We run robotics courses for schools and clubs. We need a small robot car, sold as a kit, that pupils build and program and then run on classroom floors.

1. 5,000 kits a year. It is a cheap product, because schools buy it by the class set.
2. Pupils of twelve build it with small cross-head screwdrivers and pliers, without glue or soldering. It should look friendly.
3. It reaches 0.5 m/s on a hard level floor at nominal battery voltage, and turns right round inside a 170 mm circle.
4. It carries 500 g on top without tipping when it starts or stops.
5. It finds obstacles from 0.1 to 2 m away, ahead and up to 90 degrees to either side, without turning the car.
6. It follows a 20 mm black line on a light floor, and obeys an infrared handset and Wi-Fi.
7. Our lessons use a 30-pin ESP32 module with USB-C, 28.3 x 50.5 mm, with two rows of 15 pins 25.4 mm apart. Its USB socket stays in reach on the finished car.
8. It runs for 3 hours at an average of 5 W on two protected 18650 cells in series (18.4 x 68 mm each, 7.4 V nominal), changed without tools. One switch always stops the wheels.
9. It fits a tray pocket 160 mm long, 140 wide and 160 high, with anything that turns at any angle, and weighs at most 500 g with cells.
10. It survives a hand pressing on the middle of its top with 50 N, and a 20 N knock from ahead on its obstacle sensor.
11. The maker is a small plastics shop that cuts sheet and moulds. New tools must be small and open straight, without slides. Circuit boards arrive soldered.

---

**Turning in 170 mm**

The turning circle settles the layout. Two driven wheels on one axle turn the car about the point between them, and a ball caster carries the tail. Four driven wheels would scrub in every turn and need two more motors. With the axle 10.5 mm ahead of the deck's centre, a round deck 127 mm across reaches 74 mm from the turning point, a 148 mm circle. A rectangle of the same rear reach, as wide as the tyres (113 mm), has corners at √(74² + 56.5²) = 93 mm, a 186 mm circle, so it loses.

One deck isn't enough. The driver board (48 mm), controller board (51), cell box (41.5) and head servo (32) make a row 173 mm long, and the pocket is 160. So I use two decks. The boards go between them. The box and head go on top, where the lid slides off by hand. The price is a high centre of mass.

The motors are N20 gearmotors with a 51:1 train, 10 g each. The common larger gearmotor weighs about 30 g and wants a 65 mm wheel, which would use up most of the 80 g I have left under the mass limit. On a 43 mm wheel, 300 rpm at 6 V is 0.68 m/s. The bridge chip drops 2 V, so at 7.4 V the motors see 5.4 V and about 270 rpm. Rolling drag with the payload (0.92 kg at 3%) is 0.27 N, or 0.003 N m a wheel, and slows them to about 250 rpm, 0.56 m/s. Speeding up at 1.1 m/s² takes 0.014 N m a wheel for 0.6 s. The motor gives 0.01 steadily and 0.04 stalled.

**A light tail**

Adding up the pieces puts the centre of mass about 9 mm behind the axle and 53 mm up. The caster then lifts at about 9/53, or 0.17 to 0.18 g of braking. The controller therefore ramps every start and stop over 0.6 s, and a reversal over 1.2 s: 0.68/0.6 = 1.1 m/s², or 0.12 g. The switch cuts the power without that ramp, so the empty car may then nod forward. That margin is too thin, so a skid stands under the lower deck, 46 mm ahead of the axle. It is a 20 mm nylon post with a nylon screw in its end, whose head rides 4.1 mm above the floor, about as high as the caster's shell. It touches after 5 degrees of nod. The centre of mass would pass over the axle only at 16 degrees, or at 9 with the load on the lid, so the car drops back onto its caster. Whether 4.1 mm is enough over the joints and mats of classroom floors is to be tested.

The 500 g load belongs on the upper deck behind the box, 46.5 mm behind the axle and ahead of the caster at 55 mm. It stands there in two halves, one on each side of the receiver, and holds the tail down. With its centre 20 mm above the deck, it puts the tipping limit at 29/74, or 0.39 g, for stopping and 26/74, or 0.35 g, for starting. On the box lid, with its own centre 20 mm above the lid, it would bring the tipping limit down to about 0.12 g, which is all that the ramp uses. Once the car is down on the skid, that load holds to 49/87, or 0.56 g, and both motors at their stall torque brake it at only 0.41 g.

**Decks, posts and the 50 N hand**

Both decks are 2.5 mm black polycarbonate, cut on a router, with a 1 mm cutter for the tight corners. Acrylic costs less and suits a laser, but it can crack in a fall from a table and leave edges that cut a pupil. A moulded disc would need a large tool. Brass posts 40 mm long hold the decks apart. The servo hangs 13.4 mm below the upper deck and clears the bridge chip's body by 2.4 mm. A 35 mm post would make them collide.

The box spreads the hand's load over 90 mm of the 112 mm span between the rear posts. If the 40 mm strip between the cable slots takes all of it, the moment is 25 x 33.5 = 840 N mm on 42 mm³, or 20 MPa. Polycarbonate yields near 60, so the holes still have some margin. In the lower deck the 45 mm of width beside the middle slot sees about 8 MPa, and the lobes behind the wheels, which carry the rear posts, about 9.

Polycarbonate bends further than acrylic, and the servo has only its 2.4 mm. Alone under an even load the strip would sink 9 mm. But the box is about 18 times as stiff, and carries the load to its ends, 11 mm inside the rear posts. There the strip sinks 25 x 11² x 292/(6 x 2300 x 52) = 1.2 mm, and the middle of the box 0.3 mm more. The servo hangs between the front posts and should sink less. The lower deck's bending isn't in this sum, so the clearance is to be tested. The servo's screws are 8 mm long, because 10 mm ones would end 0.8 mm above the heat sink.

The wheels take about 21 N each. A dished hub puts the tyre's middle only 2 mm outside the gearbox's face, which spares the plain bush. A saddle clamps each motor flat under the deck. The wheel pushes up 10 mm outside the deck's edge, and the saddle screws sit 5.75 mm inside it, so a pair holds 21 x 10/5.75 = 37 N.

Saddle and hub are ABS mouldings. At 10,000 of each a year, small moulds pay, and both shapes draw straight. Crush ribs in them take up play, so pupils press parts together without glue. The tyre is natural rubber, pressed between two plates round a loose core, and stretches over the hub.

**The head**

A fixed ultrasonic sensor sees a cone about 30 degrees wide, and three of them would leave gaps in 180. One HC-SR04 on a 9 g servo looks anywhere in that half circle, and its two cans become the eyes of a cat's face. The face is the same 2.5 mm polycarbonate, cut flat and bent hot. The head weighs about 17 g. Reaching 500 degrees/s in 0.05 s takes under 0.002 N m, against the servo's 0.05 rated.

A 20 N knock acts 18.3 mm above the foot's underside. The foot tips until its back edge meets the servo's collar, 0.5 mm below. The collar then pushes back with 366/5 = 73 N, and the centre screw holds the same. Across its holes the foot sees 17 MPa. The rim behind the horn's hole is only 1.35 mm wide, and I trust it least: its stress is still to be worked out.

**Supply and leads**

The cells sit in a bought box with a lid and a slide switch. The switch feeds the motor driver, and a keyed lead goes on from there to the controller board, so no open pin header carries battery voltage. The L298N bridge takes 2 A a channel against 0.4 A stalled. Both motors stalled heat it with 0.8 x 2 = 1.6 W, a 22 K rise on its 14 K/W sink.

The sensor's four wires arch back from the head as slack for the pan, and drop through a slot ahead of the box. The receiver's wires use the slot behind it. Motor and line-sensor leads rise through the lower deck's middle slot.

**Building it**

Nuts and motor press into each saddle, which goes under the lower deck. Posts, skid, caster, line sensor and boards follow. The servo, box and receiver go on the upper deck separately. The leads are plugged into the lower boards while the lower deck is open. Then the upper deck goes on with four screws, followed by the head with its four plugs, the wheels and the cells. For service, the same four screws free the upper deck, which then still hangs on its leads.

**Check against the brief**

- Volume: the processes suit 5,000. Cost: not costed; parts and tools must be priced before release.
- Pupil assembly: screws and push fits only, so the tools are met, provided that the motors and the cell box arrive with their leads soldered on. Whether twelve-year-olds manage the small nuts, and find the cat's face friendly, is to be tested.
- Speed: 0.56 m/s on paper at 7.4 V, with the payload. The drag is assumed and motors vary, so it is to be tested. It drops below 0.5 as the cells run down.
- Turning circle: met, 148 mm. The turned head reaches 41 + 33 = 74 mm, no further than the tail.
- Payload: met by calculation behind the box only, in two halves. Whether the buyer accepts that place and that split is still to be asked. On the lid the car may nod 5 degrees onto the skid, which holds it by calculation and is to be tested.
- Obstacles: 90 degrees each way takes the servo's whole 180, and its 21-tooth spline can set the head up to 9 degrees off centre. The sensor's cone reaches 15 degrees further, so the sides are covered. The plate passes the box by 6 mm, and the battery leads must be dressed close to the box. The module is rated for the range, but the face's 3.5 degree lean aims it at the floor 1.65 m ahead, so 2 m is to be tested. If the floor answers first, the face must be bent upright.
- Line: the outer sensors stand 15.3 mm from the middle one, and their nearest lenses are not quite 2 mm clear of a centred line. They ride 11 mm above the floor, well beyond their best distance of 2.5 mm. To be tested. Unless the contrast proves enough at that height, the line board needs longer posts than the 8 mm ones drawn.
- Remote control: Wi-Fi is in the module. The infrared receiver looks backward, so a handset ahead of the car is to be tested.
- Controller: the fit is met, with two 15-way sockets 25.4 mm apart. A USB plug enters from the left between the decks, but the socket lies 37 mm in from their edge. That a pupil's fingers reach it isn't shown and is to be tried; if they don't, the module must move outward.
- Running time: 7.4 V x 2.6 Ah = 19 Wh, 3.8 h at 5 W. Met. The lid needs no tool.
- Stop: met on battery. The switch cuts the wheels' supply, though a USB lead or the barrel jack can keep the logic alive. Nothing in the model yet stops either from feeding the motors back through the keyed lead. The controller board needs a diode at that inlet, and the stop is then to be tested with each plugged in.
- Size: met, 148 mm long through the head's sweep, 127 wide and about 138 high over the wire arch.
- Mass: about 420 g by adding up pieces; to be weighed.
- 50 N hand: the decks hold on paper. The servo's clearance as they bend, the box lid, the saddles and the motors' gearboxes and bushes are to be tested.
- 20 N knock: to be tested, for the foot's rim, the centre screw and the narrow strips of upper deck at both ends of the servo.
- Tooling: met, with no slides, for mouldings up to 43 mm across. Whether the shop can press rubber has to be asked.

Other weak spots are mine too. The motor gears run open to dust and hair, and need a cover that isn't in the model yet. Without encoders, straight running depends on matched motors. The spare USB-C inlet has a post 19 mm ahead of it and needs an angled plug.

design.py (build123d, millimetres) builds the pieces and their assembly, and ends with product, the parts list, where each made piece names the folder of its shop programs. Its other words: bodies: what moves as one, the first standing still; joins: how the copies of a body hold; joints: a tree, each at 0 in the pose drawn; stops: copies that meet at the end of a range; rolls: how it runs on the floor; cables: drawn only; order: each copy with the way it comes from, and how far; show: about six seconds of the product at work; comes_out: pulls right out; along: threaded on before the wire is fixed; carries: the load of its use; yearly: how many are made in a year; spec: the ratings, loads, sizes and flows of such a product; drives: what moves each axis; tools: tool points with their payload. Part 1 of 3:

FILE: design.py
"""Two-deck round robot car. It drives toward -x; its left side is -y."""
from math import cos, radians, sin, tan

from build123d import *


UP = (Align.CENTER, Align.CENTER, Align.MIN)
DOWN = (Align.CENTER, Align.CENTER, Align.MAX)
SIDES = (-1, 1)  # left, right

# Wheels
WHEEL_D, TYRE_W, TRACK, AXLE_X = 43, 18, 95, -10.5
AXLE_Z = WHEEL_D / 2
TYRE_SHOULDER, TYRE_LIP = 3.2, 1
TYRE_WALL, TYRE_STRETCH = 2.8, 1  # the hollow carcass, and its grip on the hub
GROOVES, GROOVE_W, GROOVE_DEPTH, NOTCH_DEPTH = 20, 2.3, 1.6, 3  # the grooves end in notches in the side walls
GROOVE_LINE = ((0.4, -0.8), (5.5, -2.1), (10, -1.3))  # across and round the tread
HUB_D, HUB_FACE, HUB_BACK = 28, 7.5, -8.5  # the faces, from the tyre's middle
HUB_BAND_D, HUB_CUP_D, HUB_WEB, HUB_BOSS_D, HUB_BOSS_END = 30.2, 25.2, 1.8, 5.8, -1
HUB_RINGS, HUB_RECESS = (7, 21), 0.2
HUB_SLIT_W, HUB_SLIT_L, HUB_GRIP = 1, 7.3, 0.04
RIB_D, RIB_CRUSH, RIB_ANGLE = 0.7, 0.2, 120  # two crush ribs press the shaft onto the bore's flat
DRAFT, LEAD_IN, ROOT_R = 1, 0.3, 0.5
WHEEL_TURN = 16

# N20 gearmotor: face 12 x 10, 3 mm D shaft
MOTOR_W, MOTOR_H, GEARBOX_L, CAN_L, CAP_L = 12, 10, 9, 15, 1.2
SHAFT_D, SHAFT_FLAT, SHAFT_L, BUSH_D, BUSH_H, MOTOR_TAPS = 3, 2.5, 9.3, 3.9, 0.6, 9
MOTOR_PLATES = ((0, 1), (-4.7, 0.7), (-8.2, 0.8))  # front face and thickness
MOTOR_MODULE, MOTOR_PINS = 0.125, ((2.9, 0.8), (0.8, 2.9))
MOTOR_TAGS, TAG_L = 7, 2.4
PILLAR_D, PILLAR_AT = 2.4, (3.6, -2.9)
MOTOR_Y = 45.5  # the gearbox's face
SADDLE_L, SADDLE_WALL, SADDLE_R = 11.5, 1.5, 5
SADDLE_HOLES, SADDLE_EAR_Y, SADDLE_EAR_D, SADDLE_EAR_H = 19.5, 1, 7.5, 4  # the ears stand a little toward the wheel
SADDLE_SEAT, SADDLE_PLAY, NUT_PLAY = 2, 0.15, 0.1  # where the nuts bear, and the play a side round motor and nuts
SADDLE_CRUSH, SADDLE_RIBS = 0.07, 7  # crush ribs take up that play: their grip, and their spacing along the can
HOOK_T, HOOK_IN, HOOK_PLAY = 1.2, 0.7, 0.1  # two hooks reach round the gearbox's back plate
SADDLE_W = MOTOR_W + 2 * (SADDLE_PLAY + SADDLE_WALL)
HOOK_Y = SADDLE_L / 2 + MOTOR_PLATES[-1][1] + HOOK_PLAY
SADDLE_Y = MOTOR_Y - GEARBOX_L - SADDLE_L / 2

# Decks and posts
DECK_D, SHEET = 127, 2.5
LONG_POST, SHORT_POST, POST_AF, POST_THREAD, POST_STUD = 40, 8, 4.7, 8, 6
LOWER_Z = AXLE_Z + MOTOR_H / 2
LOWER_TOP = LOWER_Z + SHEET
UPPER_Z = LOWER_TOP + LONG_POST
UPPER_TOP = UPPER_Z + SHEET
POSTS = [(x, side * y) for x, y in ((-39.5, 42), (18.5, 56)) for side in SIDES]
ARCH_L, ARCH_Y, ARCH_R = 48.5, 37.5, 2  # the wheel cut-outs
M3_HOLE, M2_HOLE, SMALL_HOLE = 3.2, 2.2, 1.8
SLOT_R = 1.5
LOWER_SLOTS = ((-3, 12, 30), (-34, 10, 32))  # cable ways: x, length, width
UPPER_SLOTS = ((-24, 11, 25), (30.5, 18, 25))
LEG_WINDOW = (49, 11, 9)  # clears the receiver board's solder joints

# The load stands on the upper deck behind the box, shared to both sides of the receiver, between axle and caster
PAYLOAD_KG, PAYLOAD_X = 0.5, 36
RAMP_S = 0.6  # the controller takes this long from rest to full speed and back: 0.12 g, where the empty car lifts its caster at 0.18 g

# Ball caster: 15 mm ball, two holes 38 apart
CASTER_X, BALL_D, CASTER_D, CASTER_HOLES, CASTER_T = 44.5, 15, 28, 38, 0.8
CASTER_H = LOWER_Z - SHORT_POST
CASTER_MOUTH_Z, SMALL_BALL_D = 4, 2.4
CASTER_POSTS = [(CASTER_X, side * CASTER_HOLES / 2) for side in SIDES]

# Skid: a nylon post with a nylon screw's head for a foot, which catches the car when it nods forward
SKID_AT, SKID_POST, SKID_AF = (-56.5, 0), 20, 5.5

# 9 g micro servo; its origin is on the output axis, under the ears
PAN_X = -51.3
SERVO_L, SERVO_W, SERVO_UP, SERVO_DOWN, SERVO_MID = 22.8, 12.2, 6.8, 15.9, 5.3
SERVO_EARS, SERVO_EAR_T, SERVO_HOLES, SERVO_WALL, SERVO_PLAY = 32.3, 2.5, 27.8, 0.8, 0.5
COLLAR_D, COLLAR_TOP, SPLINE_D, SPLINE_TOP = 11.6, 10.8, 4.8, 13.8
SERVO_PIN_X, SERVO_MOTOR_X, SERVO_LEAD_Z, SERVO_LEAD_W = 6, 11.6, -11.2, 4.2
SERVO_NOTCH = 1  # the deck's window is so much longer where the lead passes, under the front ear
SERVO_SCREWS = [(PAN_X + SERVO_MID + way * SERVO_HOLES / 2, 0) for way in SIDES]
HORN_HUB_D, HORN_REACH, HORN_T, HORN_TIP_D, HORN_SCREWS, HORN_WEB = 7, 16, 1.5, 4, 25, 0.7

# Face plate; its origin is on the pan axis, under the foot
FOOT_Z = UPPER_TOP + SPLINE_TOP - SHEET  # a knock tilts the foot onto the servo's collar, 0.5 below, before the horn's arms yield
FOOT_W, FOOT_BACK, FOOT_FRONT, FOOT_HOLE = 32, 5, -6.7, 7.3
BEND_R, LEAN, EYE_UP = 2.5, 3.5, 13.5  # the eyes' height above the bend
CHIN, CHEEK, TEMPLE, EAR_SIDE, EAR_TOP, BROW = (FOOT_W / 2, -EYE_UP), (25.8, -1.5), (24.2, 8.8), (25.8, 15), (21.7, 19), (11.4, 16.3)
CHIN_R, CHEEK_R, EAR_R, EAR_BACK_R = 11, 26, 3.5, 60
EYES, EYE_HOLE, FINDER_HOLES = 26, 16.4, (42, 17)
HEADER_UP, BROW_WINDOW, CRYSTAL_UP, MOUTH = 8.2, (10.8, 3.8), -7, (11, 5)
FINDER_SIZE, CAN_D, CAN_H, CAN_MOUTH = (45.5, 20.5), 16, 12, 12.6  # HC-SR04
FINDER_CHIPS = ((19, 0, 90, 7), (0, 0.8, 0, 7), (-19, 0.5, 0, 4))  # SO-14 and SO-8: x, y, angle, legs a side

# Closed box for two 18650 cells; its origin is the middle of its underside
BOX_X, BOX_W, BOX_L, BOX_H, BOX_R, BOX_WALL, BOX_FLOOR, BOX_SEAM = 1.5, 41.5, 90, 22, 2.5, 1.7, 1.5, 13.7
BOX_PLAY, BOX_PARTITION = 0.1, -32
BOX_SCREWS = [(BOX_X, side * 22) for side in SIDES]
BOX_END = BOX_L / 2 - BOX_WALL
LEAD_HOLE_X, LEAD_HOLE_Z, LEAD_HOLE_D, LEAD_TAB = -13.4, 10.5, 4.2, (6.5, 3.2)
TONGUE = (7.4, 4.3)
SWITCH_X, SWITCH_Z, KNOB_W, KNOB_H, SWITCH_TRAVEL = 9, 11.5, 3.2, 3.6, 4
CELL_D, CELL_L, CELL_X = 18.4, 68, 9.7  # 18650 with its protection board
CELL_Z = BOX_FLOOR + CELL_D / 2
CONTACT_T, BUTTON_H, SPRING_FREE, SPRING_WIRE, SPRING_D = 0.4, 1, 11, 0.6, 10
SWITCH_SIZE = (11.6, 5, 4.2)
SPRING_L = BOX_END - BOX_PARTITION - 2 * CONTACT_T - BUTTON_H - CELL_L

# Fasteners
WAFER_D, WAFER_H = 5.6, 1.2
PAN_HEADS = {1.4: (2.7, 1.1), 1.6: (3.2, 1.3), 2: (4, 1.6), 3: (6, 2.4)}  # ISO 7045, but for the skid's nylon M3
NUTS = {1.6: (3.2, 1.3), 2: (4, 1.6), 3: (5.5, 2.4)}  # ISO 4032

# Connectors: 2.54 mm pin headers and their plugs, and JST XH
PCB_T, PITCH, PIN, PIN_HOLE, TAIL = 1.2, 2.54, 0.64, 1, 2.5
BAR_H, PIN_OUT, ANGLE_H, ANGLE_OUT, STRIP_H = 2.5, 6, 3.8, 1.3, 8.5
PLUG_H, PIN_GRIP = 14, 0.02
XH_PITCH, XH_END, XH_DEEP, XH_H, XH_WALL, XH_FLOOR, XH_MATED, XH_BACK = 2.5, 2.45, 5.75, 7, 0.8, 2, 9.3, 0.6
USB_SHELLS = {"usb_c": (8.94, 3.16, 6.8), "usb_micro": (7.5, 2.5, 5.1)}  # USB type C and micro-B
LEG_T, LEG_PLAY = 0.3, 0.2  # flat lugs and legs: their thickness, and their play at each end of a slot
CAPACITOR_BASE, CAPACITOR_LEG = (6.6, 0.9), 0.65  # the surface-mount can's plastic foot: side and height; its legs' width


def row(count, pitch=PITCH):
    return [(k - (count - 1) / 2) * pitch for k in range(count)]


def grid(rows, count):
    return [(x, y) for x in row(rows) for y in row(count)]


def drilled(places, d=PIN_HOLE):
    return [(x, y, d, d) for x, y in places]


# Each kind of part's footprint, in pin order: x, y, and the size along x and y. Plated holes and slots come first
LEADS = {
    **{f"xh{n}": drilled([(x, 0) for x in row(n, XH_PITCH)]) for n in (2, 5, 6)},
    **{f"pins{rows}x{n}": drilled(grid(rows, n)) for rows, n in ((1, 3), (1, 15), (2, 4), (3, 13))},
    "bridge": drilled([(x, -4.5 if k % 2 else -9.58) for k, x in enumerate(row(15, PITCH / 2))]),  # Multiwatt 15
    "sink": drilled([(2, side * 5.4) for side in SIDES], 1.6),
    "jack": [(0, 13.7, 3, 1), (0, 7.7, 3, 1), (4.7, 10.7, 1, 3)],  # DC-005: centre pin, sleeve, switch
    "usb_c": [(side * 4.32, y, 0.6, 1.2) for y in (2.6, 6.4) for side in SIDES],  # GCT USB4125: the shell's four legs
    "usb_micro": [(side * 3.5, 2.15, 0.6, 1.3) for side in SIDES] + drilled([(side * 2.5, 4.85) for side in SIDES], 0.85),  # Molex 105017
    "can6": [],
    "can8": drilled([(-1.75, 0), (1.75, 0)], 0.8),
    "reflex": drilled([(2.75, -1.27), (2.75, 1.27), (-2.75, 1.27), (-2.75, -1.27)]),  # TCRT5000: collector, emitter, cathode, anode
    "trimmer": drilled([(-2.5, -2.5), (0, 2.5), (2.5, -2.5)]),
    "receiver": drilled(grid(1, 3)),
}
LANDS = {  # surface pads
    "usb_c": [(x, 6.48, width, 1.2) for x, width in ((-2.75, 0.8), (-1.52, 0.76), (-0.5, 0.7), (0.5, 0.7), (1.52, 0.76), (2.75, 0.8))],
    "usb_micro": [(x, 4.85, 0.4, 1.35) for x in row(5, 0.65)],
    "can6": [(side * 2.8, 0, 3.5, 1.6) for side in SIDES],
}
PEGS = {"reflex": drilled([(0, side * 1.9) for side in SIDES], 2.5) + drilled([(4.65, 2.45)])}  # bare holes for its two clips and its locating peg


def spots(kind):
    return [lead[:2] for lead in LEADS[kind]]


# Motor driver board. Parts: kind, x, y, angle, from the board's middle
DRIVER_X, DRIVER_SIZE, DRIVER_R = -35, (48, 48), 2.5
DRIVER_HOLES = [(x, side * 18) for x in (-17.5, 11.5) for side in SIDES]
SINK_X, SINK_W, SINK_D, SINK_H, SINK_BASE, FINS, FIN_T = 3.8, 23, 16, 25, 4, 5, 1.4
SINK_TAP_Z, SINK_THREAD, SINK_PIN_D, SINK_PIN_IN, TAB_T = 19, 6, 1.3, 4, 1.6
FIN_PITCH = (SINK_W - FIN_T) / (FINS - 1)
DRIVER_PARTS = {
    "J1": ("xh2", -20.1, 8, -90),  # battery
    "J2": ("xh6", -20.1, -5.6, -90),  # control
    "J3": ("xh2", -10, -18.9, 0),  # left motor
    "J4": ("xh2", -1.7, -18.9, 0),  # second left motor, unused
    "J5": ("xh2", -10, 18.9, 180),  # right motor
    "J6": ("xh2", -1.7, 18.9, 180),  # second right motor, unused
    "J7": ("xh2", 19.5, 16.5, 90),  # supply to the expansion board
    "U1": ("bridge", SINK_X, 0, -90),
    "HS1": ("sink", SINK_X, 0, 0),
    "C1": ("can8", -12.3, -0.5, 90),
}

# Expansion board
EXPANSION_X, EXPANSION_SIZE, EXPANSION_R = 29.5, (51, 66), 1
EXPANSION_HOLES = [(22.6, -19.8), (-21.5, -21), (-7.5, 29.8)]
EXPANSION_SPARE_HOLE = (18, 30.3)
STRIPS, STRIP_Y, BLOCK_X = 10 * PITCH, 7.8, 18.2
BLOCK_Y = STRIP_Y + PITCH
EXPANSION_PARTS = {
    "J1": ("pins1x15", -STRIPS / 2, STRIP_Y, 0),  # controller, front row
    "J2": ("pins1x15", STRIPS / 2, STRIP_Y, 0),  # controller, rear row
    "J3": ("pins3x13", -BLOCK_X, BLOCK_Y, 0),  # ground, 3.3 V, signal
    "J4": ("pins3x13", BLOCK_X, BLOCK_Y, 0),  # signal, 5 V, ground
    "J5": ("pins2x4", -BLOCK_X - PITCH / 2, -11.7, 0),  # 3.3 V and 5 V for added modules
    "J6": ("pins2x4", BLOCK_X + PITCH / 2, -11.7, 0),  # I2C
    "J7": ("pins1x3", -12.8, -22.5, 90),  # chooses 3.3 V or 5 V for the rear block
    "J8": ("jack", 17.5, -37, 0),
    "J9": ("usb_c", -11.8, -34, 0),  # takes an angled plug, since a post stands 19 ahead of it
    "J10": ("usb_micro", 7.3, -33.7, 0),
    "J11": ("xh2", 1, 21.5, 0),  # keyed battery inlet, lying under the controller's right end
    "C1": ("can6", 1, -18, 90),
    "C2": ("can6", 9, -18.3, 90),
}
CONTROLLER_SIZE, CONTROLLER_T, CONTROLLER_SHIFT = (28.3, 50.5), 1.6, -0.8  # 30-pin ESP32 module; its middle from that of its pins
SHIELD_SIZE, SHIELD_Y = (15.8, 17.6, 2.4), 9

# Line sensor board, fitted with its parts toward the floor
LINE_X, LINE_SIZE, LINE_R = -35.2, (29, 44.5), 1
LINE_HOLES = [(-11.3, side * 19.2) for side in SIDES]
REFLEX_PITCH = 15.3
LINE_PARTS = {
    **{f"U{k + 2}": ("reflex", 0.7, y, 90) for k, y in enumerate(row(3, REFLEX_PITCH))},
    "RV1": ("trimmer", -9.3, 0, -90),
    "J1": ("xh5", 6.3, 0, -90),
}

# Infrared receiver board
RECEIVER_X, RECEIVER_SIZE, RECEIVER_R = 51.5, (18, 15), 0.5
RECEIVER_HOLES = [(6.3, side * 4.8) for side in SIDES]
RECEIVER_PARTS = {"J1": ("pins1x3", -6.6, 0, 180), "U1": ("receiver", 0.5, 0, 0)}


def seat(part):
    """Where a part stands on its board."""
    _, x, y, angle = part
    return Location((x, y, PCB_T), (0, 0, angle))


def lead_places(part):
    return [tuple((seat(part) * Location(place)).position)[:2] for place in spots(part[0])]


def shifted(places, x):
    return [(x + a, b) for a, b in places]


BOARD_POSTS = shifted(DRIVER_HOLES, DRIVER_X) + shifted(EXPANSION_HOLES, EXPANSION_X)
HANGING_POSTS = shifted(LINE_HOLES, LINE_X) + CASTER_POSTS
SADDLE_SCREWS = [(AXLE_X + way * SADDLE_HOLES / 2, side * (SADDLE_Y + SADDLE_EAR_Y)) for side in SIDES for way in SIDES]
RECEIVER_SCREWS = shifted(RECEIVER_HOLES, RECEIVER_X)
FINDER_SCREWS = [(a * FINDER_HOLES[0] / 2, b * FINDER_HOLES[1] / 2) for a in SIDES for b in SIDES]

# The face plate's back, at the eyes; its normal looks ahead
AHEAD = Vector(-cos(radians(LEAN)), 0, -sin(radians(LEAN)))
UPRIGHT = Vector(-sin(radians(LEAN)), 0, cos(radians(LEAN)))
BEND_CENTRE = Vector(FOOT_FRONT, 0, SHEET + BEND_R)
FACE_PLANE = Plane(BEND_CENTRE + AHEAD * BEND_R + UPRIGHT * EYE_UP, x_dir=(0, -1, 0), z_dir=AHEAD)


# ---------------------------------------------------------------- sheet

def lower_deck_outline():
    with BuildSketch() as deck:
        Circle(DECK_D / 2)
        with Locations(*[(AXLE_X, side * DECK_D / 2) for side in SIDES]):
            Rectangle(ARCH_L, DECK_D - 2 * ARCH_Y, mode=Mode.SUBTRACT)
        fillet([corner for corner in deck.vertices() if abs(corner.Y) > ARCH_Y - 1], ARCH_R)
        with Locations(*POSTS, *BOARD_POSTS, *HANGING_POSTS, SKID_AT):
            Circle(M3_HOLE / 2, mode=Mode.SUBTRACT)
        with Locations(*SADDLE_SCREWS):
            Circle(M2_HOLE / 2, mode=Mode.SUBTRACT)
        for x, length, width in LOWER_SLOTS:
            with Locations((x, 0)):
                RectangleRounded(length, width, SLOT_R, mode=Mode.SUBTRACT)
    return deck.sketch


def make_lower_deck():
    with BuildPart() as deck:
        extrude(lower_deck_outline(), amount=SHEET)
    return deck.part


def servo_window():
    """For a 9 g servo. Its lead, folded onto the front end, goes down a notch, into which the front screw's hole opens"""
    length, middle = SERVO_L + SERVO_PLAY, PAN_X + SERVO_MID
    front = (middle - length / 2, 0)
    with BuildSketch() as window:
        with Locations((middle, 0)):
            RectangleRounded(length, SERVO_W + SERVO_PLAY, SERVO_PLAY)
            Rectangle(SERVO_HOLES / 2, M2_HOLE, align=(Align.MAX, Align.CENTER))
        with Locations(front):
            RectangleRounded(2 * SERVO_NOTCH, SERVO_LEAD_W, SERVO_PLAY)
        nearest = window.vertices().sort_by_distance(front)
        fillet([*nearest[:2], *nearest.filter_by(lambda corner: abs(corner.X - front[0]) < 0.01)[:2]], LEAD_IN)  # no sharp corner meets the lead
    return window.sketch


def upper_deck_outline():
    with BuildSketch() as deck:
        Circle(DECK_D / 2)
        with Locations(*POSTS, *BOX_SCREWS):
            Circle(M3_HOLE / 2, mode=Mode.SUBTRACT)
        with Locations(*SERVO_SCREWS, *RECEIVER_SCREWS):
            Circle(M2_HOLE / 2, mode=Mode.SUBTRACT)
        add(servo_window(), mode=Mode.SUBTRACT)
        for x, length, width in (*UPPER_SLOTS, LEG_WINDOW):
            with Locations((x, 0)):
                RectangleRounded(length, width, SLOT_R, mode=Mode.SUBTRACT)
    return deck.sketch


def make_upper_deck():
    with BuildPart() as deck:
        extrude(upper_deck_outline(), amount=SHEET)
    return deck.part


def face_outline():
    """The cat's face, about the middle between its eyes."""
    with BuildSketch() as face:
        with BuildLine():
            Line((0, -EYE_UP), CHIN)
            RadiusArc(CHIN, CHEEK, -CHIN_R)
            RadiusArc(CHEEK, TEMPLE, -CHEEK_R)
            RadiusArc(TEMPLE, EAR_SIDE, -EAR_BACK_R)
            RadiusArc(EAR_SIDE, EAR_TOP, -EAR_R)
            RadiusArc(EAR_TOP, BROW, -EAR_BACK_R)
            Line(BROW, (0, BROW[1]))
            mirror(about=Plane.YZ)
        make_face()
        with GridLocations(EYES, 0, 2, 1):
            Circle(EYE_HOLE / 2, mode=Mode.SUBTRACT)
        with Locations(*FINDER_SCREWS):
            Circle(SMALL_HOLE / 2, mode=Mode.SUBTRACT)
        with Locations((0, HEADER_UP)):
            RectangleRounded(*BROW_WINDOW, SLOT_R, mode=Mode.SUBTRACT)
        with Locations((0, CRYSTAL_UP)):
            SlotOverall(*MOUTH, mode=Mode.SUBTRACT)
    return face.sketch


def foot_outline():
    with BuildSketch() as foot:
        with Locations(((FOOT_FRONT + FOOT_BACK) / 2, 0)):
            Rectangle(FOOT_BACK - FOOT_FRONT, FOOT_W)
        Circle(FOOT_HOLE / 2, mode=Mode.SUBTRACT)
        with GridLocations(0, HORN_SCREWS, 1, 2):
            Circle(SMALL_HOLE / 2, mode=Mode.SUBTRACT)
    return foot.sketch


def make_face_plate():
    with BuildPart() as plate:
        extrude(foot_outline(), amount=SHEET)
        revolve(plate.faces().sort_by(Axis.X)[0], Axis(BEND_CENTRE, (0, 1, 0)), 90 - LEAN)  # the hot bend
        extrude(FACE_PLANE * face_outline(), amount=SHEET, dir=AHEAD)
    return plate.part


# ---------------------------------------------------------------- mouldings

def tyre_hollow():
    """The room inside the tyre, between its beads."""
    with BuildPart() as hollow:
        Cylinder(WHEEL_D / 2 - TYRE_WALL, TYRE_W - 2 * TYRE_WALL)
        fillet(hollow.edges().filter_by(GeomType.CIRCLE), TYRE_WALL / 2)
    return hollow.part


def make_tyre():
    bore = (HUB_D - TYRE_STRETCH) / 2
    with BuildSketch() as grooves:  # a staggered pair, one to each shoulder
        with BuildLine():
            ahead = ThreePointArc(*[(across, along + GROOVE_W / 2) for across, along in GROOVE_LINE])
            behind = ThreePointArc(*[(across, along - GROOVE_W / 2) for across, along in GROOVE_LINE])
            Line(ahead @ 0, behind @ 0)
            Line(ahead @ 1, behind @ 1)
        add(make_face(), rotation=180)
    with BuildPart() as cutter:
        plane = Plane((WHEEL_D / 2 - NOTCH_DEPTH, 0, 0), x_dir=(0, 0, 1), z_dir=(1, 0, 0))
        extrude(plane * grooves.sketch, amount=2 * NOTCH_DEPTH, dir=plane.z_dir)
        with BuildSketch(Plane.XZ) as floor:
            Rectangle(WHEEL_D / 2 - GROOVE_DEPTH, TYRE_W + 1, align=(Align.MIN, Align.CENTER))
            fillet(floor.vertices().group_by(Axis.X)[-1], TYRE_SHOULDER)
        extrude(amount=WHEEL_D / 4, both=True, mode=Mode.SUBTRACT)
    with BuildPart() as tyre:
        with BuildSketch(Plane.XZ) as section:
            with Locations((bore, 0)):
                Rectangle(WHEEL_D / 2 - bore, TYRE_W, align=(Align.MIN, Align.CENTER))
            fillet(section.vertices().group_by(Axis.X)[-1], TYRE_SHOULDER)
            fillet(section.vertices().group_by(Axis.X)[0], TYRE_LIP)
        revolve(axis=Axis.Z)
        add(tyre_hollow(), mode=Mode.SUBTRACT)
        with PolarLocations(0, GROOVES):
            add(cutter.part, mode=Mode.SUBTRACT)
    return tyre.part


def make_hub():
    slope, bead, web = tan(radians(DRAFT)), TYRE_W / 2 - TYRE_WALL, HUB_FACE - HUB_WEB
    bore = (SHAFT_D - HUB_GRIP) / 2
    with BuildPart() as hub:
        with BuildSketch(Plane.XZ) as section:
            Polygon((0, HUB_FACE), (0, HUB_BOSS_END), (HUB_BOSS_D / 2, HUB_BOSS_END), (HUB_BOSS_D / 2 + slope * (web - HUB_BOSS_END), web),
                    (HUB_CUP_D / 2 - slope * (web - HUB_BACK), web), (HUB_CUP_D / 2, HUB_BACK), (HUB_D / 2, HUB_BACK), (HUB_D / 2, -bead),
                    (HUB_BAND_D / 2 - slope * bead, -bead), (HUB_BAND_D / 2, 0), (HUB_BAND_D / 2 - slope * bead, bead),
                    (HUB_D / 2, bead), (HUB_D / 2, HUB_FACE), align=None)
            fillet([corner for corner in section.vertices() if abs(corner.Y - web) < 0.01], ROOT_R)
            fillet([corner for corner in section.vertices() if abs(corner.X - HUB_D / 2) < 0.01 and abs(corner.Y) < bead + 0.01], ROOT_R)
            chamfer([corner for corner in section.vertices() if abs(corner.X - HUB_D / 2) < 0.01 and abs(corner.Y) > bead + 0.01], LEAD_IN)
        revolve(axis=Axis.Z)
        with BuildSketch(Plane.XY.offset(HUB_FACE)):
            Circle(HUB_RINGS[1] / 2)
            Circle(HUB_RINGS[0] / 2, mode=Mode.SUBTRACT)
        extrude(amount=-HUB_RECESS, mode=Mode.SUBTRACT)
        with BuildSketch(Plane.XY.offset(HUB_BOSS_END)):  # for the N20's 3 mm D shaft
            Circle(bore)
            with Locations((bore - (SHAFT_D - SHAFT_FLAT), 0)):
                Rectangle(SHAFT_D, SHAFT_D, align=(Align.MIN, Align.CENTER), mode=Mode.SUBTRACT)
            Rectangle(HUB_SLIT_L, HUB_SLIT_W, align=(Align.MAX, Align.CENTER))  # lets the boss spring
            with PolarLocations((SHAFT_D + RIB_D) / 2 - RIB_CRUSH, 2, RIB_ANGLE, 360 - 2 * RIB_ANGLE, endpoint=True):
                Circle(RIB_D / 2, mode=Mode.SUBTRACT)
        extrude(amount=HUB_FACE - HUB_BOSS_END, mode=Mode.SUBTRACT)
        with Locations((0, 0, HUB_BOSS_END)):
            Cone(bore + LEAD_IN, bore - 2 * LEAD_IN, 3 * LEAD_IN, align=UP, mode=Mode.SUBTRACT)
    return hub.part


def saddle_tunnel():
    """The room for the N20's can, open toward the deck."""
    half = MOTOR_W / 2 + SADDLE_PLAY
    mouth = half + tan(radians(DRAFT)) * MOTOR_H / 2
    with BuildSketch(Plane.XZ) as tunnel:
        with Locations((0, MOTOR_H / 2)):
            Circle(half)
            Rectangle(2 * MOTOR_W, MOTOR_H + 2 * SADDLE_PLAY, mode=Mode.INTERSECT)
        Polygon((-mouth, 0), (mouth, 0), (half, MOTOR_H / 2), (-half, MOTOR_H / 2), align=None)
        Rectangle(2 * MOTOR_W, MOTOR_H, align=(Align.CENTER, Align.MAX), mode=Mode.SUBTRACT)
    return tunnel.sketch


def hook_block():
    """What the two hooks are cut from: it carries the arch's walls on, as high as the ears."""
    with BuildPart() as block:
        with BuildSketch(), Locations((0, SADDLE_EAR_Y)):
            Rectangle(SADDLE_W, HOOK_Y + HOOK_T - SADDLE_EAR_Y, align=(Align.CENTER, Align.MIN))
        extrude(amount=SADDLE_EAR_H, taper=DRAFT)
    return block.part


def crush_rib(length):
    """Along z, with a pointed lead-in below its origin."""
    with BuildPart() as rib:
        Cylinder(RIB_D / 2, length, align=UP)
        Cone(RIB_D / 8, RIB_D / 2, LEAD_IN * 2, align=DOWN)
    return rib.part


def make_motor_saddle():
    """Built with the deck's face at z = 0 and the wheel toward +y. Its ears and walls stand on the deck, so the screws bend nothing.

    The gearbox's back plate lies between the arch's end and the hooks, which holds the motor both ways along its axis.
    """
    top, rib_in = MOTOR_H + SADDLE_PLAY + SADDLE_WALL, RIB_D / 2 - SADDLE_CRUSH
    with BuildPart() as saddle:
        with BuildSketch(Plane.XZ) as arch:
            Trapezoid(SADDLE_W, top, 90 - DRAFT, align=(Align.CENTER, Align.MIN))
            fillet(arch.vertices().group_by(Axis.Y)[-1], SADDLE_R)
        extrude(amount=SADDLE_L, both=True)
        with BuildSketch(Plane.YZ):
            Trapezoid(SADDLE_L, 2 * top, 90 - DRAFT / 2, align=(Align.CENTER, Align.MIN))
        extrude(amount=SADDLE_HOLES, both=True, mode=Mode.INTERSECT)
        with BuildSketch(), Locations((0, SADDLE_EAR_Y)):
            SlotCenterToCenter(SADDLE_HOLES, SADDLE_EAR_D)
        extrude(amount=SADDLE_EAR_H, taper=DRAFT)
        fillet([edge for edge in saddle.edges(Select.NEW) if edge.center().Z > 0.01], ROOT_R)
        add(hook_block())
        with BuildSketch(Plane.YZ, mode=Mode.PRIVATE) as reach, Locations((HOOK_Y, 0)):  # the tunnel ends at the hooks, in a lead-in for the plate
            Polygon((-2 * SADDLE_L, 0), (LEAD_IN, 0), (0.05, LEAD_IN), (-0.05, SADDLE_EAR_H), (-0.05, top), (-2 * SADDLE_L, top), align=None)
        with BuildPart(mode=Mode.SUBTRACT):
            extrude(saddle_tunnel(), amount=SADDLE_L, both=True)
            extrude(reach.sketch, amount=MOTOR_W, both=True, mode=Mode.INTERSECT)
        with BuildSketch(Plane.XZ):  # between the hooks' tips
            Trapezoid(MOTOR_W - 2 * HOOK_IN, 2 * SADDLE_EAR_H, 90 - DRAFT, align=(Align.CENTER, Align.MIN))
        extrude(amount=-SADDLE_L, mode=Mode.SUBTRACT)
        with Locations((0, 0, MOTOR_H / 4)), GridLocations(MOTOR_W + 2 * rib_in, SADDLE_RIBS, 2, 2):  # four ribs pinch the can's sides
            add(crush_rib(MOTOR_H / 2))
        with Locations(Location((0, 0, MOTOR_H + rib_in), (90, 0, 0))):  # one in the roof holds it on the deck
            Cylinder(RIB_D / 2, SADDLE_RIBS)
        ears = [(side * SADDLE_HOLES / 2, SADDLE_EAR_Y) for side in SIDES]
        with BuildSketch(Plane.XY.offset(SADDLE_SEAT)), Locations(*ears):  # pockets for ISO 4032 M2 nuts
            RegularPolygon(NUTS[2][0] / 2 + NUT_PLAY, 6, major_radius=False, rotation=30)
        extrude(amount=top, taper=-DRAFT / 2, mode=Mode.SUBTRACT)
        with Locations(*ears):
            Hole(M2_HOLE / 2)
            with PolarLocations(NUTS[2][0] / 2 + rib_in, 3), Locations(Location((0, 0, SADDLE_EAR_H - 2 * LEAD_IN), (180, 0, 0))):  # three keep each nut in
                add(crush_rib(SADDLE_EAR_H - SADDLE_SEAT - 2 * LEAD_IN))
    return saddle.part


# ---------------------------------------------------------------- boards

def bare_board(size, radius, parts, screw_holes):
    with BuildPart() as board:
        with BuildSketch():
            RectangleRounded(*size, radius)
            for d, places in screw_holes:
                with Locations(*places):
                    Circle(d / 2, mode=Mode.SUBTRACT)
            for kind, x, y, angle in parts.values():
                for a, b, width, length in LEADS[kind] + PEGS.get(kind, []):
                    with Locations(Location((x, y), angle) * Location((a, b))):
                        if width == length:
                            Circle(width / 2, mode=Mode.SUBTRACT)
                        else:
                            SlotOverall(max(width, length), min(width, length), rotation=90 * (length > width), mode=Mode.SUBTRACT)
        extrude(amount=PCB_T)
    return board.part


def make_driver_board():
    return bare_board(DRIVER_SIZE, DRIVER_R, DRIVER_PARTS, [(M3_HOLE, DRIVER_HOLES)])


def make_expansion_board():
    return bare_board(EXPANSION_SIZE, EXPANSION_R, EXPANSION_PARTS, [(M3_HOLE, [*EXPANSION_HOLES, EXPANSION_SPARE_HOLE])])


def make_line_board():
    return bare_board(LINE_SIZE, LINE_R, LINE_PARTS, [(M3_HOLE, LINE_HOLES)])


def make_receiver_board():
    return bare_board(RECEIVER_SIZE, RECEIVER_R, RECEIVER_PARTS, [(M2_HOLE, RECEIVER_HOLES)])


# ---------------------------------------------------------------- fasteners

def cross_recess(d, top):
    with BuildPart() as recess:
        with Locations((0, 0, top)):
            Cone(0.15 * d, 0.55 * d, 0.35 * d, align=DOWN)
        with BuildSketch(Plane.XY.offset(top)):
            Rectangle(2 * d, 0.25 * d)
            Rectangle(0.25 * d, 2 * d)
        extrude(amount=-d, mode=Mode.INTERSECT)
    return recess.part


def make_wafer_screw(length):
    with BuildPart() as screw:
        Cylinder(WAFER_D / 2, WAFER_H, align=UP)
        fillet(screw.edges().sort_by(Axis.Z)[-1], WAFER_H / 2)
        Cylinder(3 / 2, length, align=DOWN)
        chamfer(screw.edges().sort_by(Axis.Z)[0], LEAD_IN)
        add(cross_recess(3, WAFER_H), mode=Mode.SUBTRACT)
    return screw.part


def make_pan_screw(d, length):
    head_d, head_h = PAN_HEADS[d]
    with BuildPart() as screw:
        Cylinder(head_d / 2, head_h, align=UP)
        fillet(screw.edges().sort_by(Axis.Z)[-1], head_h / 2)
        Cylinder(d / 2, length, align=DOWN)
        chamfer(screw.edges().sort_by(Axis.Z)[0], d / 8)
        add(cross_recess(d, head_h), mode=Mode.SUBTRACT)
    return screw.part


def hexagon(across, length, d, depth):
    """Hexagon bar with turned ends, tapped from the top; its flats lie across x."""
    with BuildPart() as bar:
        Cylinder(0.59 * across, length, align=UP)
        chamfer(bar.edges().filter_by(GeomType.CIRCLE), 0.08 * across)
        with BuildSketch():
            RegularPolygon(across / 2, 6, major_radius=False, rotation=30)
        extrude(amount=length, mode=Mode.INTERSECT)
        with Locations((0, 0, length - depth)):
            Cylinder(d / 2, depth, align=UP, mode=Mode.SUBTRACT)
    return bar.part


def make_nut(d):
    across, height = NUTS[d]
    return hexagon(across, height, d, height)


def make_short_post():
    return hexagon(POST_AF, SHORT_POST, 3, SHORT_POST)


def make_skid_post():
    return hexagon(SKID_AF, SKID_POST, 3, SKID_POST)


def make_long_post():
    with BuildPart() as post:
        Cylinder(3 / 2, POST_STUD, align=DOWN)
        chamfer(post.edges().sort_by(Axis.Z)[0], LEAD_IN)
        add(hexagon(POST_AF, LONG_POST, 3, POST_THREAD))
    return post.part


# ---------------------------------------------------------------- gearmotor: its face on z = 0, the shaft toward +z

def gear(module, teeth, top, width):
    tip = module * teeth / 2 - 0.03
    with BuildPart() as wheel:
        with BuildSketch(Plane.XY.offset(top)):
            Polygon(*[Vector(tip - k % 2 * module, 0).rotate(Axis.Z, 180 * k / teeth) for k in range(2 * teeth)], align=None)
        extrude(amount=-width)
    return wheel.part


def can_outline():
    with BuildSketch() as outline:
        Circle(MOTOR_W / 2)
        Rectangle(2 * MOTOR_W, MOTOR_H, mode=Mode.INTERSECT)
    return outline.sketch


def make_motor_can():
    with BuildPart() as can:
        extrude(Plane.XY.offset(-GEARBOX_L) * can_outline(), amount=-CAN_L)
        with Locations((0, 0, -GEARBOX_L - CAN_L / 2)), GridLocations(3, MOTOR_H, 2, 2):
            Box(0.8, 0.4, 5, mode=Mode.SUBTRACT)  # beads that hold the magnets
    return can.part


def make_motor_cap():
    with BuildPart() as cap:
        extrude(Plane.XY.offset(-GEARBOX_L - CAN_L) * can_outline(), amount=-CAP_L)
        with Locations((0, 0, -GEARBOX_L - CAN_L - CAP_L)):
            Cylinder(2.5, 0.8, align=DOWN)
            with GridLocations(MOTOR_TAGS, 0, 2, 1):
                Box(0.3, 1.5, TAG_L, align=DOWN)
    return cap.part


def make_motor_gearbox():
    with BuildPart() as gearbox:
        for top, thickness in MOTOR_PLATES:
            with BuildSketch(Plane.XY.offset(top)):
                RectangleRounded(MOTOR_W, MOTOR_H, 0.6)
            extrude(amount=-thickness)
        with Locations(PILLAR_AT, -Vector(PILLAR_AT)):
            Cylinder(PILLAR_D / 2, GEARBOX_L, align=DOWN)
        Cylinder(BUSH_D / 2, BUSH_H, align=UP)
        Cylinder(SHAFT_D / 2 + 0.02, 3, mode=Mode.SUBTRACT)
        with GridLocations(MOTOR_TAPS, 0, 2, 1):
            Cylinder(1.6 / 2, 3, mode=Mode.SUBTRACT)
        with Locations((*MOTOR_PINS[1], -GEARBOX_L / 2)):
            Cylinder(1, 2, mode=Mode.SUBTRACT)  # the second gear's pinion passes the middle plate
        with Locations(*MOTOR_PINS):
            Cylinder(0.4, GEARBOX_L, align=DOWN, mode=Mode.SUBTRACT)
    return gearbox.part


def make_motor_gears():
    """15:32, 14:33, 13:35 and 10:38"""
    with BuildPart() as gears:
        add(gear(MOTOR_MODULE, 15, -6.7, 1.5))
        with Locations(MOTOR_PINS[0]):
            Cylinder(0.4, GEARBOX_L, align=DOWN)
            for teeth, top, width in ((32, -6.7, 1), (14, -5.6, 1.1), (35, -3.3, 1), (10, -1.2, 2.1)):
                add(gear(MOTOR_MODULE, teeth, top, width))
        with Locations(MOTOR_PINS[1]):
            Cylinder(0.4, GEARBOX_L, align=DOWN)
            for teeth, top, width in ((33, -5.6, 0.9), (13, -3.3, 2.3)):
                add(gear(MOTOR_MODULE, teeth, top, width))
    return gears.part


def make_motor_shaft():
    with BuildPart() as shaft:
        add(gear(MOTOR_MODULE, 38, -1.1, 1.9))
        with Locations((0, 0, SHAFT_L)):
            Cylinder(SHAFT_D / 2, SHAFT_L + 2, align=DOWN)
        chamfer(shaft.edges().sort_by(Axis.Z)[-1], LEAD_IN)
        with Locations((SHAFT_FLAT - SHAFT_D / 2, 0, TRACK / 2 + HUB_BOSS_END - MOTOR_Y)):
            Box(SHAFT_D, SHAFT_D, SHAFT_L, align=(Align.MIN, Align.CENTER, Align.MIN), mode=Mode.SUBTRACT)
    return shaft.part


# ---------------------------------------------------------------- servo

def make_servo_case():
    height = SERVO_UP + SERVO_DOWN
    with BuildPart() as case:
        with BuildSketch(Plane.XY.offset(-SERVO_DOWN)), Locations((SERVO_MID, 0)):
            RectangleRounded(SERVO_L, SERVO_W, 0.6)
        extrude(amount=height)
        with BuildSketch(), Locations((SERVO_MID, 0)):
            RectangleRounded(SERVO_EARS, SERVO_W, 0.6)
            with GridLocations(SERVO_HOLES, 0, 2, 1):
                Circle(M2_HOLE / 2, mode=Mode.SUBTRACT)
            with GridLocations(SERVO_EARS, 0, 2, 1):
                Rectangle(SERVO_EARS - SERVO_HOLES, 1.1, mode=Mode.SUBTRACT)
        extrude(amount=SERVO_EAR_T)
        with Locations((0, 0, COLLAR_TOP)):
            Cylinder(COLLAR_D / 2, COLLAR_TOP, align=DOWN)
            with Locations((SERVO_PIN_X, 0)):
                Cylinder(2.8, COLLAR_TOP, align=DOWN)
        for z in (-0.5, 3.5 - SERVO_DOWN):  # seams between the case's three parts
            with BuildSketch(Plane.XY.offset(z)), Locations((SERVO_MID, 0)):
                Rectangle(SERVO_L + 1, SERVO_W + 1)
                Rectangle(SERVO_L - 0.4, SERVO_W - 0.4, mode=Mode.SUBTRACT)
            extrude(amount=0.2, mode=Mode.SUBTRACT)
        for low, high in ((SERVO_WALL - SERVO_DOWN, 0), (SERVO_WALL, SERVO_UP - SERVO_WALL)):  # motor room and gear room
            with Locations((SERVO_MID, 0, low)):
                Box(SERVO_L - 2 * SERVO_WALL, SERVO_W - 2 * SERVO_WALL, high - low, align=UP, mode=Mode.SUBTRACT)
        with Locations((0, 0, COLLAR_TOP - SERVO_WALL)):
            Cylinder(4.8, 5, align=DOWN, mode=Mode.SUBTRACT)
            with Locations((SERVO_PIN_X, 0)):
                Cylinder(2, 5, align=DOWN, mode=Mode.SUBTRACT)
        with Locations((0, 0, COLLAR_TOP)):
            Hole(SPLINE_D / 2 + 0.04, 2)
        with Locations((0, 0), (SERVO_MOTOR_X, 0)):
            Cylinder(0.7, 2, mode=Mode.SUBTRACT)  # potentiometer and motor shafts
        with Locations((SERVO_MID - SERVO_L / 2, 0, SERVO_LEAD_Z)):
            Box(3, SERVO_LEAD_W, 1.8, mode=Mode.SUBTRACT)  # the lead's way out
    return case.part


def make_servo_works():
    """Motor, 5k potentiometer and control board"""
    with BuildPart() as works:
        with BuildSketch(), Locations((SERVO_MOTOR_X, 0)):
            Circle(5)
            Rectangle(8, 10, mode=Mode.INTERSECT)
        extrude(amount=-12.5)
        Box(9.5, 9.5, 4.5, align=DOWN)
        with Locations((SERVO_MID, 0, -12.5)):
            Box(19.5, 9, 0.8, align=DOWN)
            with Locations((-2, 0)):
                Box(5, 4, 1.4, align=UP)
        with Locations((3, 0, -4.5)), GridLocations(0, 3, 1, 3):
            Cylinder(0.3, 8, align=DOWN)
    return works.part


def make_servo_gears():
    """9:47, 10:38, 8:32 and 7:23"""
    with BuildPart() as gears:
        with Locations((SERVO_MOTOR_X, 0)):
            Cylinder(0.5, 1, align=UP)
            add(gear(0.2, 9, 2.2, 1.2))
        with Locations((SERVO_PIN_X, 0, 0)):
            with Locations((0, 0, SERVO_WALL)):
                Cylinder(0.6, COLLAR_TOP - 2 * SERVO_WALL, align=UP)
            for module, teeth, top, width in ((0.2, 47, 2, 1), (0.25, 10, 3.5, 1.5), (0.3, 32, 5.6, 1.6), (0.4, 7, 9.5, 3.9)):
                add(gear(module, teeth, top, width))
        Cylinder(0.6, 5.8, align=UP)
        for module, teeth, top, width in ((0.25, 38, 3.6, 1.3), (0.3, 8, 5.8, 2.2)):
            add(gear(module, teeth, top, width))
    return gears.part


def make_servo_output():
    with BuildPart() as output:
        add(gear(0.4, 23, COLLAR_TOP - SERVO_WALL - 0.1, 4))
        with Locations((0, 0, SPLINE_TOP)):
            Cylinder(SPLINE_D / 2, 5, align=DOWN)
            with PolarLocations(SPLINE_D / 2, 21):
                Box(0.5, 0.3, SHEET, align=DOWN, mode=Mode.SUBTRACT)
            Hole(2 / 2, 5)
    return output.part


def make_servo_horn():
    with BuildPart() as horn:
        with BuildSketch(Plane.XY.offset(SPLINE_TOP)):
            tip = HORN_REACH - HORN_TIP_D / 2
            with BuildLine():
                Line((3, 0), (HORN_TIP_D / 2, tip))
                ThreePointArc((HORN_TIP_D / 2, tip), (0, HORN_REACH), (-HORN_TIP_D / 2, tip))
                Line((-HORN_TIP_D / 2, tip), (-3, 0))
                mirror(about=Plane.XZ)
            make_face()
            with Locations(*[(0, side * (HORN_SCREWS / 2 - 2 * k)) for side in SIDES for k in range(-1, 4)]):
                Circle(0.5, mode=Mode.SUBTRACT)
        extrude(amount=HORN_T)
        with Locations((0, 0, SPLINE_TOP + HORN_T)):
            Cylinder(HORN_HUB_D / 2, HORN_T + SHEET, align=DOWN)
            CounterBoreHole(M2_HOLE / 2, PAN_HEADS[2][0] / 2 + 0.2, HORN_T - HORN_WEB)
        with Locations((0, 0, SPLINE_TOP)):  # 21-tooth spline
            Cylinder(SPLINE_D / 2, SHEET, align=DOWN, mode=Mode.SUBTRACT)
            with PolarLocations(SPLINE_D / 2, 21):
                Box(0.4, 0.28, SHEET, align=DOWN)
    return horn.part


# ---------------------------------------------------------------- caster: its origin is the ball's centre

def make_caster_shell():
    top, mouth = CASTER_H - BALL_D / 2, CASTER_MOUTH_Z - BALL_D / 2
    outer, t = CASTER_D / 2, CASTER_T
    with BuildPart() as shell:
        with BuildSketch(Plane.XY.offset(top)):  # diamond flange
            tip = CASTER_HOLES / 2 + 2.9
            with BuildLine():
                ThreePointArc((11.8, -9.2), (outer + 1, 0), (11.8, 9.2))
                Line((11.8, 9.2), (3.7, tip))
                ThreePointArc((3.7, tip), (0, tip + 1.8), (-3.7, tip))
                Line((3.7, -tip), (11.8, -9.2))
                ThreePointArc((3.7, -tip), (0, -tip - 1.8), (-3.7, -tip))
                Line((-11.8, 9.2), (-3.7, tip))
                ThreePointArc((-11.8, -9.2), (-outer - 1, 0), (-11.8, 9.2))
                Line((-3.7, -tip), (-11.8, -9.2))
            make_face()
            Circle(outer - t, mode=Mode.SUBTRACT)
            with GridLocations(0, CASTER_HOLES, 1, 2):
                Circle(M3_HOLE / 2 + 0.1, mode=Mode.SUBTRACT)
        extrude(amount=-t)
        with BuildSketch(Plane.XZ):  # stepped shell
            with BuildLine():
                Polyline((outer - t, 4.5), (outer - t, top), (outer, top), (outer, 4.5))
                RadiusArc((outer, 4.5), (10.3, -1.5), 7)
                RadiusArc((10.3, -1.5), (6.8, mouth), 5)
                Line((6.8, mouth), (7.2, mouth + t))
                RadiusArc((7.2, mouth + t), (9.7, -0.9), -4.2)
                RadiusArc((9.7, -0.9), (outer - t, 4.5), -6.2)
            make_face()
        revolve(axis=Axis.Z)
        race = BALL_D / 2 + SMALL_BALL_D + 0.04
        with BuildSketch(Plane.XZ):  # inner cup, crimped into the shell
            Circle(race + t)
            Rectangle(2 * outer - t, 2 * (2 + t))
            Circle(race, mode=Mode.SUBTRACT)
            with Locations((0, 2)):
                Rectangle(outer, outer, align=(Align.MIN, Align.MIN), mode=Mode.INTERSECT)
        revolve(axis=Axis.Z)
    return shell.part


def make_caster_bed():
    """The small balls that the large one rolls on"""
    radius = (BALL_D + SMALL_BALL_D) / 2 + 0.03
    with BuildPart() as bed:
        for angle, count in ((18, 6), (36, 12), (54, 17)):
            with Locations((0, 0, radius * cos(radians(angle)))), PolarLocations(radius * sin(radians(angle)), count):
                Sphere(SMALL_BALL_D / 2)
    return bed.part


def make_caster_ball():
    with BuildPart() as ball:
        Sphere(BALL_D / 2)
    return ball.part


# ---------------------------------------------------------------- cell box

def box_shell():
    with BuildPart() as shell:
        Box(BOX_W, BOX_L, BOX_H, align=UP)
        fillet(shell.edges().filter_by(Axis.Y), BOX_R)
        fillet(shell.faces().filter_by(Plane.XZ).edges(), 0.6)
        with Locations((0, 0, BOX_FLOOR)):
            Box(BOX_W - 2 * BOX_WALL, 2 * BOX_END, BOX_H - 2 * BOX_FLOOR, align=UP, mode=Mode.SUBTRACT)
        with Locations(Location((LEAD_HOLE_X, -BOX_L / 2, LEAD_HOLE_Z), (90, 0, 0))):
            Hole(LEAD_HOLE_D / 2, 2 * BOX_WALL)
    return shell.part


def lid_room(play):
    """What of the shell belongs to the lid: all above the seam but the right end wall, the tongue, and the tab over the leads."""
    with BuildPart() as room:
        with Locations((0, BOX_END - play, BOX_SEAM + play)):
            Box(2 * BOX_W, BOX_L, BOX_H, align=(Align.CENTER, Align.MAX, Align.MIN))
        with BuildSketch(Plane.XZ.offset(BOX_END - 0.5)):
            for x, (width, drop), radius in ((0, TONGUE, 1), (LEAD_HOLE_X, LEAD_TAB, 0.3)):
                with Locations((x, BOX_SEAM)):
                    RectangleRounded(width - 2 * play, 2 * (drop - play), radius)
        extrude(amount=2 * BOX_WALL)
    return room.part


def lid_rails(play):
    inner = BOX_W / 2 - BOX_WALL
    with BuildPart() as rails:
        with BuildSketch(Plane.XZ.offset(-BOX_END)):
            with Locations((inner - play, BOX_SEAM - 0.5)):
                Rectangle(0.6 + 2 * play, 2.5 + play, align=(Align.MIN, Align.MIN))
            with Locations((inner - play, BOX_SEAM + 1.1 - play)):
                Rectangle(1.1 + 2 * play, 0.9 + 2 * play, align=(Align.MIN, Align.MIN))
            mirror(about=Plane.YZ)
        extrude(amount=2 * BOX_END - 2 + play)
    return rails.part

def make_box_case():
    with BuildPart() as case:
        add(box_shell())
        add(lid_room(0), mode=Mode.SUBTRACT)
        add(lid_rails(0))
        with Locations((0, BOX_PARTITION, BOX_FLOOR)):  # partition and divider
            Box(BOX_W - BOX_WALL, 1.2, BOX_SEAM - BOX_FLOOR, align=(Align.CENTER, Align.MAX, Align.MIN))
        with Locations((0, 0, BOX_FLOOR)):
            Box(0.8, 34, BOX_SEAM - BOX_FLOOR, align=UP)
        with Locations((0, BOX_PARTITION, CELL_Z)), GridLocations(2 * CELL_X, 0, 2, 1):
            Box(2.2, 4, CONTACT_T, mode=Mode.SUBTRACT)  # the contacts' tags pass here
        with Locations((SWITCH_X, -BOX_END, BOX_FLOOR)):  # the switch's seat
            Box(SWITCH_SIZE[0] + 2, SWITCH_SIZE[1] + 0.8, BOX_SEAM - BOX_FLOOR, align=(Align.CENTER, Align.MIN, Align.MIN))
        with Locations((SWITCH_X, -BOX_END, SWITCH_Z - SWITCH_SIZE[2] / 2)):
            Box(SWITCH_SIZE[0] - 2 * PIN_GRIP, SWITCH_SIZE[1] - PIN_GRIP, BOX_H, align=(Align.CENTER, Align.MIN, Align.MIN), mode=Mode.SUBTRACT)
            Box(SWITCH_SIZE[0] - 2, 2 * SWITCH_SIZE[1], BOX_H, align=(Align.CENTER, Align.MIN, Align.MIN), mode=Mode.SUBTRACT)
        with Locations((SWITCH_X, -BOX_END, SWITCH_Z - 2)):
            Box(KNOB_W + SWITCH_TRAVEL, 2 * BOX_WALL, BOX_H, align=(Align.CENTER, Align.MAX, Align.MIN), mode=Mode.SUBTRACT)
        with Locations(*[(x - BOX_X, y, BOX_FLOOR) for x, y in BOX_SCREWS]):  # wells keep the cells off the screw heads
            Cylinder(WAFER_D / 2 + 0.7, WAFER_H + 0.8, align=UP)
            Cylinder(WAFER_D / 2 + 0.1, WAFER_H + 0.8, align=UP, mode=Mode.SUBTRACT)
            Hole(M3_HOLE / 2, BOX_FLOOR)
    return case.part


def make_box_lid():
    with BuildPart() as lid:
        add(box_shell())
        add(lid_room(BOX_PLAY), mode=Mode.INTERSECT)
        add(lid_rails(BOX_PLAY), mode=Mode.SUBTRACT)
        with Locations((0, -BOX_L / 2, BOX_SEAM - 0.6)):
            Box(2.8, 1, 2.2, mode=Mode.SUBTRACT)  # the catch, in its window in the tongue
            Box(2.2, 1, 1.6, align=(Align.CENTER, Align.MIN, Align.CENTER))
        with Locations((LEAD_HOLE_X, -BOX_L / 2, BOX_SEAM + BOX_PLAY)):
            Box(LEAD_TAB[0], 1, LEAD_TAB[1] + BOX_PLAY, align=DOWN, mode=Mode.SUBTRACT)  # the tab over the leads is set back
        with Locations((-BOX_W / 2, 2, BOX_SEAM + 2.6)):
            Box(0.6, 1.2, 2.8, mode=Mode.SUBTRACT)
        for k in range(5):  # thumb grip, an arrow the way the lid slides
            with Locations((0, 29.5 + 1.8 * k, BOX_H)):
                Box(1 + 1.6 * k, 0.8, 0.6, mode=Mode.SUBTRACT)
    return lid.part


def make_box_switch():
    """Slide switch; its origin is the middle of the face that lies on the wall."""
    with BuildPart() as switch:
        Box(*SWITCH_SIZE, align=(Align.CENTER, Align.MIN, Align.CENTER))
        with Locations((0, 0.5, 0)):
            Box(KNOB_W + SWITCH_TRAVEL + 3, 2, 3.2, align=(Align.CENTER, Align.MIN, Align.CENTER), mode=Mode.SUBTRACT)
        Box(KNOB_W + SWITCH_TRAVEL, 2, 3.2, mode=Mode.SUBTRACT)
        with Locations((0, 5, 0)), GridLocations(8, 0, 2, 1):
            Box(0.4, 1.5, 1.5, align=(Align.CENTER, Align.MIN, Align.CENTER))
    return switch.part


def make_box_knob():
    with BuildPart() as knob:
        with Locations((0, 0.6, 0)):
            Box(KNOB_W + 2.8, 1.8, 3.1, align=(Align.CENTER, Align.MIN, Align.CENTER))
            Box(KNOB_W, 1, 3.1, align=(Align.CENTER, Align.MAX, Align.CENTER))
        with Locations((0, -0.1, 0)):
            Box(KNOB_W, BOX_WALL + 1.5, KNOB_H, align=(Align.CENTER, Align.MAX, Align.CENTER))
        with Locations((0, -BOX_WALL - 1.6, 0)), GridLocations(0.8, 0, 3, 1):
            Box(0.3, 0.5, KNOB_H, mode=Mode.SUBTRACT)
    return knob.part


CELL_FEET = [Location((-CELL_X, BOX_PARTITION + CONTACT_T, CELL_Z), (-90, 0, 0)), Location((CELL_X, BOX_END - CONTACT_T, CELL_Z), (90, 0, 0))]


def make_box_contacts():
    """Two end plates with solder tags, and the link that puts the cells in series"""
    with BuildPart() as contacts:
        with Locations((0, BOX_PARTITION, CELL_Z)), GridLocations(2 * CELL_X, 0, 2, 1):
            Box(12, CONTACT_T, 12, align=(Align.CENTER, Align.MIN, Align.CENTER))
            Box(2, 2.5, CONTACT_T, align=(Align.CENTER, Align.MAX, Align.CENTER))
        with Locations((0, BOX_END, CELL_Z)):
            Box(2 * CELL_X + 12, CONTACT_T, 12, align=(Align.CENTER, Align.MAX, Align.CENTER))
        with Locations(Location((CELL_X, BOX_PARTITION + CONTACT_T, CELL_Z), (-90, 0, 0)), Location((-CELL_X, BOX_END - CONTACT_T, CELL_Z), (90, 0, 0))):
            Cone(3, 2, BUTTON_H, align=UP)
        with Locations(*CELL_FEET), PolarLocations(SPRING_D / 2 + SPRING_WIRE / 2, 3, 90):  # lanced tabs, shut over the springs' end coils
            Box(CONTACT_T, 2, SPRING_WIRE + CONTACT_T, align=(Align.MIN, Align.CENTER, Align.MIN))
            with Locations((0, 0, SPRING_WIRE)):
                Box(0.6 * SPRING_WIRE, 2, CONTACT_T, align=(Align.MAX, Align.CENTER, Align.MIN))
    return contacts.part


def make_box_spring():
    """Conical contact spring at its fitted length"""
    turns, rise = 4, SPRING_L - 2 * SPRING_WIRE
    with BuildPart() as spring:
        with BuildLine():
            coil = Helix(rise / turns, rise, SPRING_D / 2 - 1.2 * SPRING_WIRE, center=(0, 0, SPRING_WIRE), cone_angle=-24)
        with BuildSketch(Plane(coil @ 0, z_dir=coil % 0)):
            Circle(SPRING_WIRE / 2)
        sweep(is_frenet=True)
        for z, outer, inner in ((0, SPRING_D / 2 + SPRING_WIRE / 2, SPRING_D / 2 - 1.5 * SPRING_WIRE), (SPRING_L - SPRING_WIRE, 2.7, 2)):  # the closed end coils
            with BuildSketch(Plane.XY.offset(z)):
                Circle(outer)
                Circle(inner, mode=Mode.SUBTRACT)
            extrude(amount=SPRING_WIRE)
    return spring.part


def make_cell():
    with BuildPart() as cell:
        Cylinder(CELL_D / 2, CELL_L - 1.2, align=UP)
        chamfer(cell.edges().filter_by(GeomType.CIRCLE), 0.4)
        Cylinder(3.3, CELL_L, align=UP)
    return cell.part


# ---------------------------------------------------------------- connectors and board parts: the board's top is z = 0

def pins(places, low, high, side=PIN):
    with BuildPart() as some:
        with BuildSketch(Plane.XY.offset(low)), Locations(*places):
            Rectangle(side, side)
        extrude(amount=high - low)
    return some.part


def legs(kind, low, high):
    with BuildPart() as some:
        with BuildSketch(Plane.XY.offset(low)):
            for x, y, width, length in LEADS[kind]:
                with Locations((x, y)):
                    Rectangle(max(width, length) - 2 * LEG_PLAY, LEG_T, rotation=90 * (length > width))
        extrude(amount=high - low)
    return some.part


def make_header_pins(rows, count):
    return pins(grid(rows, count), -TAIL, BAR_H + PIN_OUT)


def make_header_bar(rows, count):
    with BuildPart() as bar:
        with BuildSketch():
            Rectangle(rows * PITCH, count * PITCH)
            with GridLocations(rows * PITCH, PITCH, 2, count + 1):
                Rectangle(0.5, 0.5, rotation=45, mode=Mode.SUBTRACT)
            with Locations(*grid(rows, count)):
                Rectangle(PIN - PIN_GRIP, PIN - PIN_GRIP, mode=Mode.SUBTRACT)
        extrude(amount=BAR_H)
    return bar.part


def make_angled_pins(count):
    """They rise through a straight bar, and bend toward +x."""
    with BuildPart() as bent:
        add(pins(grid(1, count), -TAIL, ANGLE_H + PIN / 2))
        with Locations(*[(x, y, ANGLE_H) for x, y in grid(1, count)]):
            Box(ANGLE_OUT + PIN_OUT, PIN, PIN, align=(Align.MIN, Align.CENTER, Align.CENTER))
    return bent.part


def make_jumper_plug(count):
    """Crimp housing for 2.54 mm pins; its mouth is z = 0."""
    with BuildPart() as plug:
        Box(PITCH - 0.06, count * PITCH - 0.06, PLUG_H, align=UP)
        add(pins(grid(1, count), 0, PIN_OUT, PIN - PIN_GRIP), mode=Mode.SUBTRACT)
        add(pins(grid(1, count), PIN_OUT, PLUG_H, 1.5), mode=Mode.SUBTRACT)
        with Locations(*[(-PITCH / 2, y, 5) for y in row(count)]):
            Box(0.8, 1.4, 2.4, mode=Mode.SUBTRACT)  # latch windows
    return plug.part
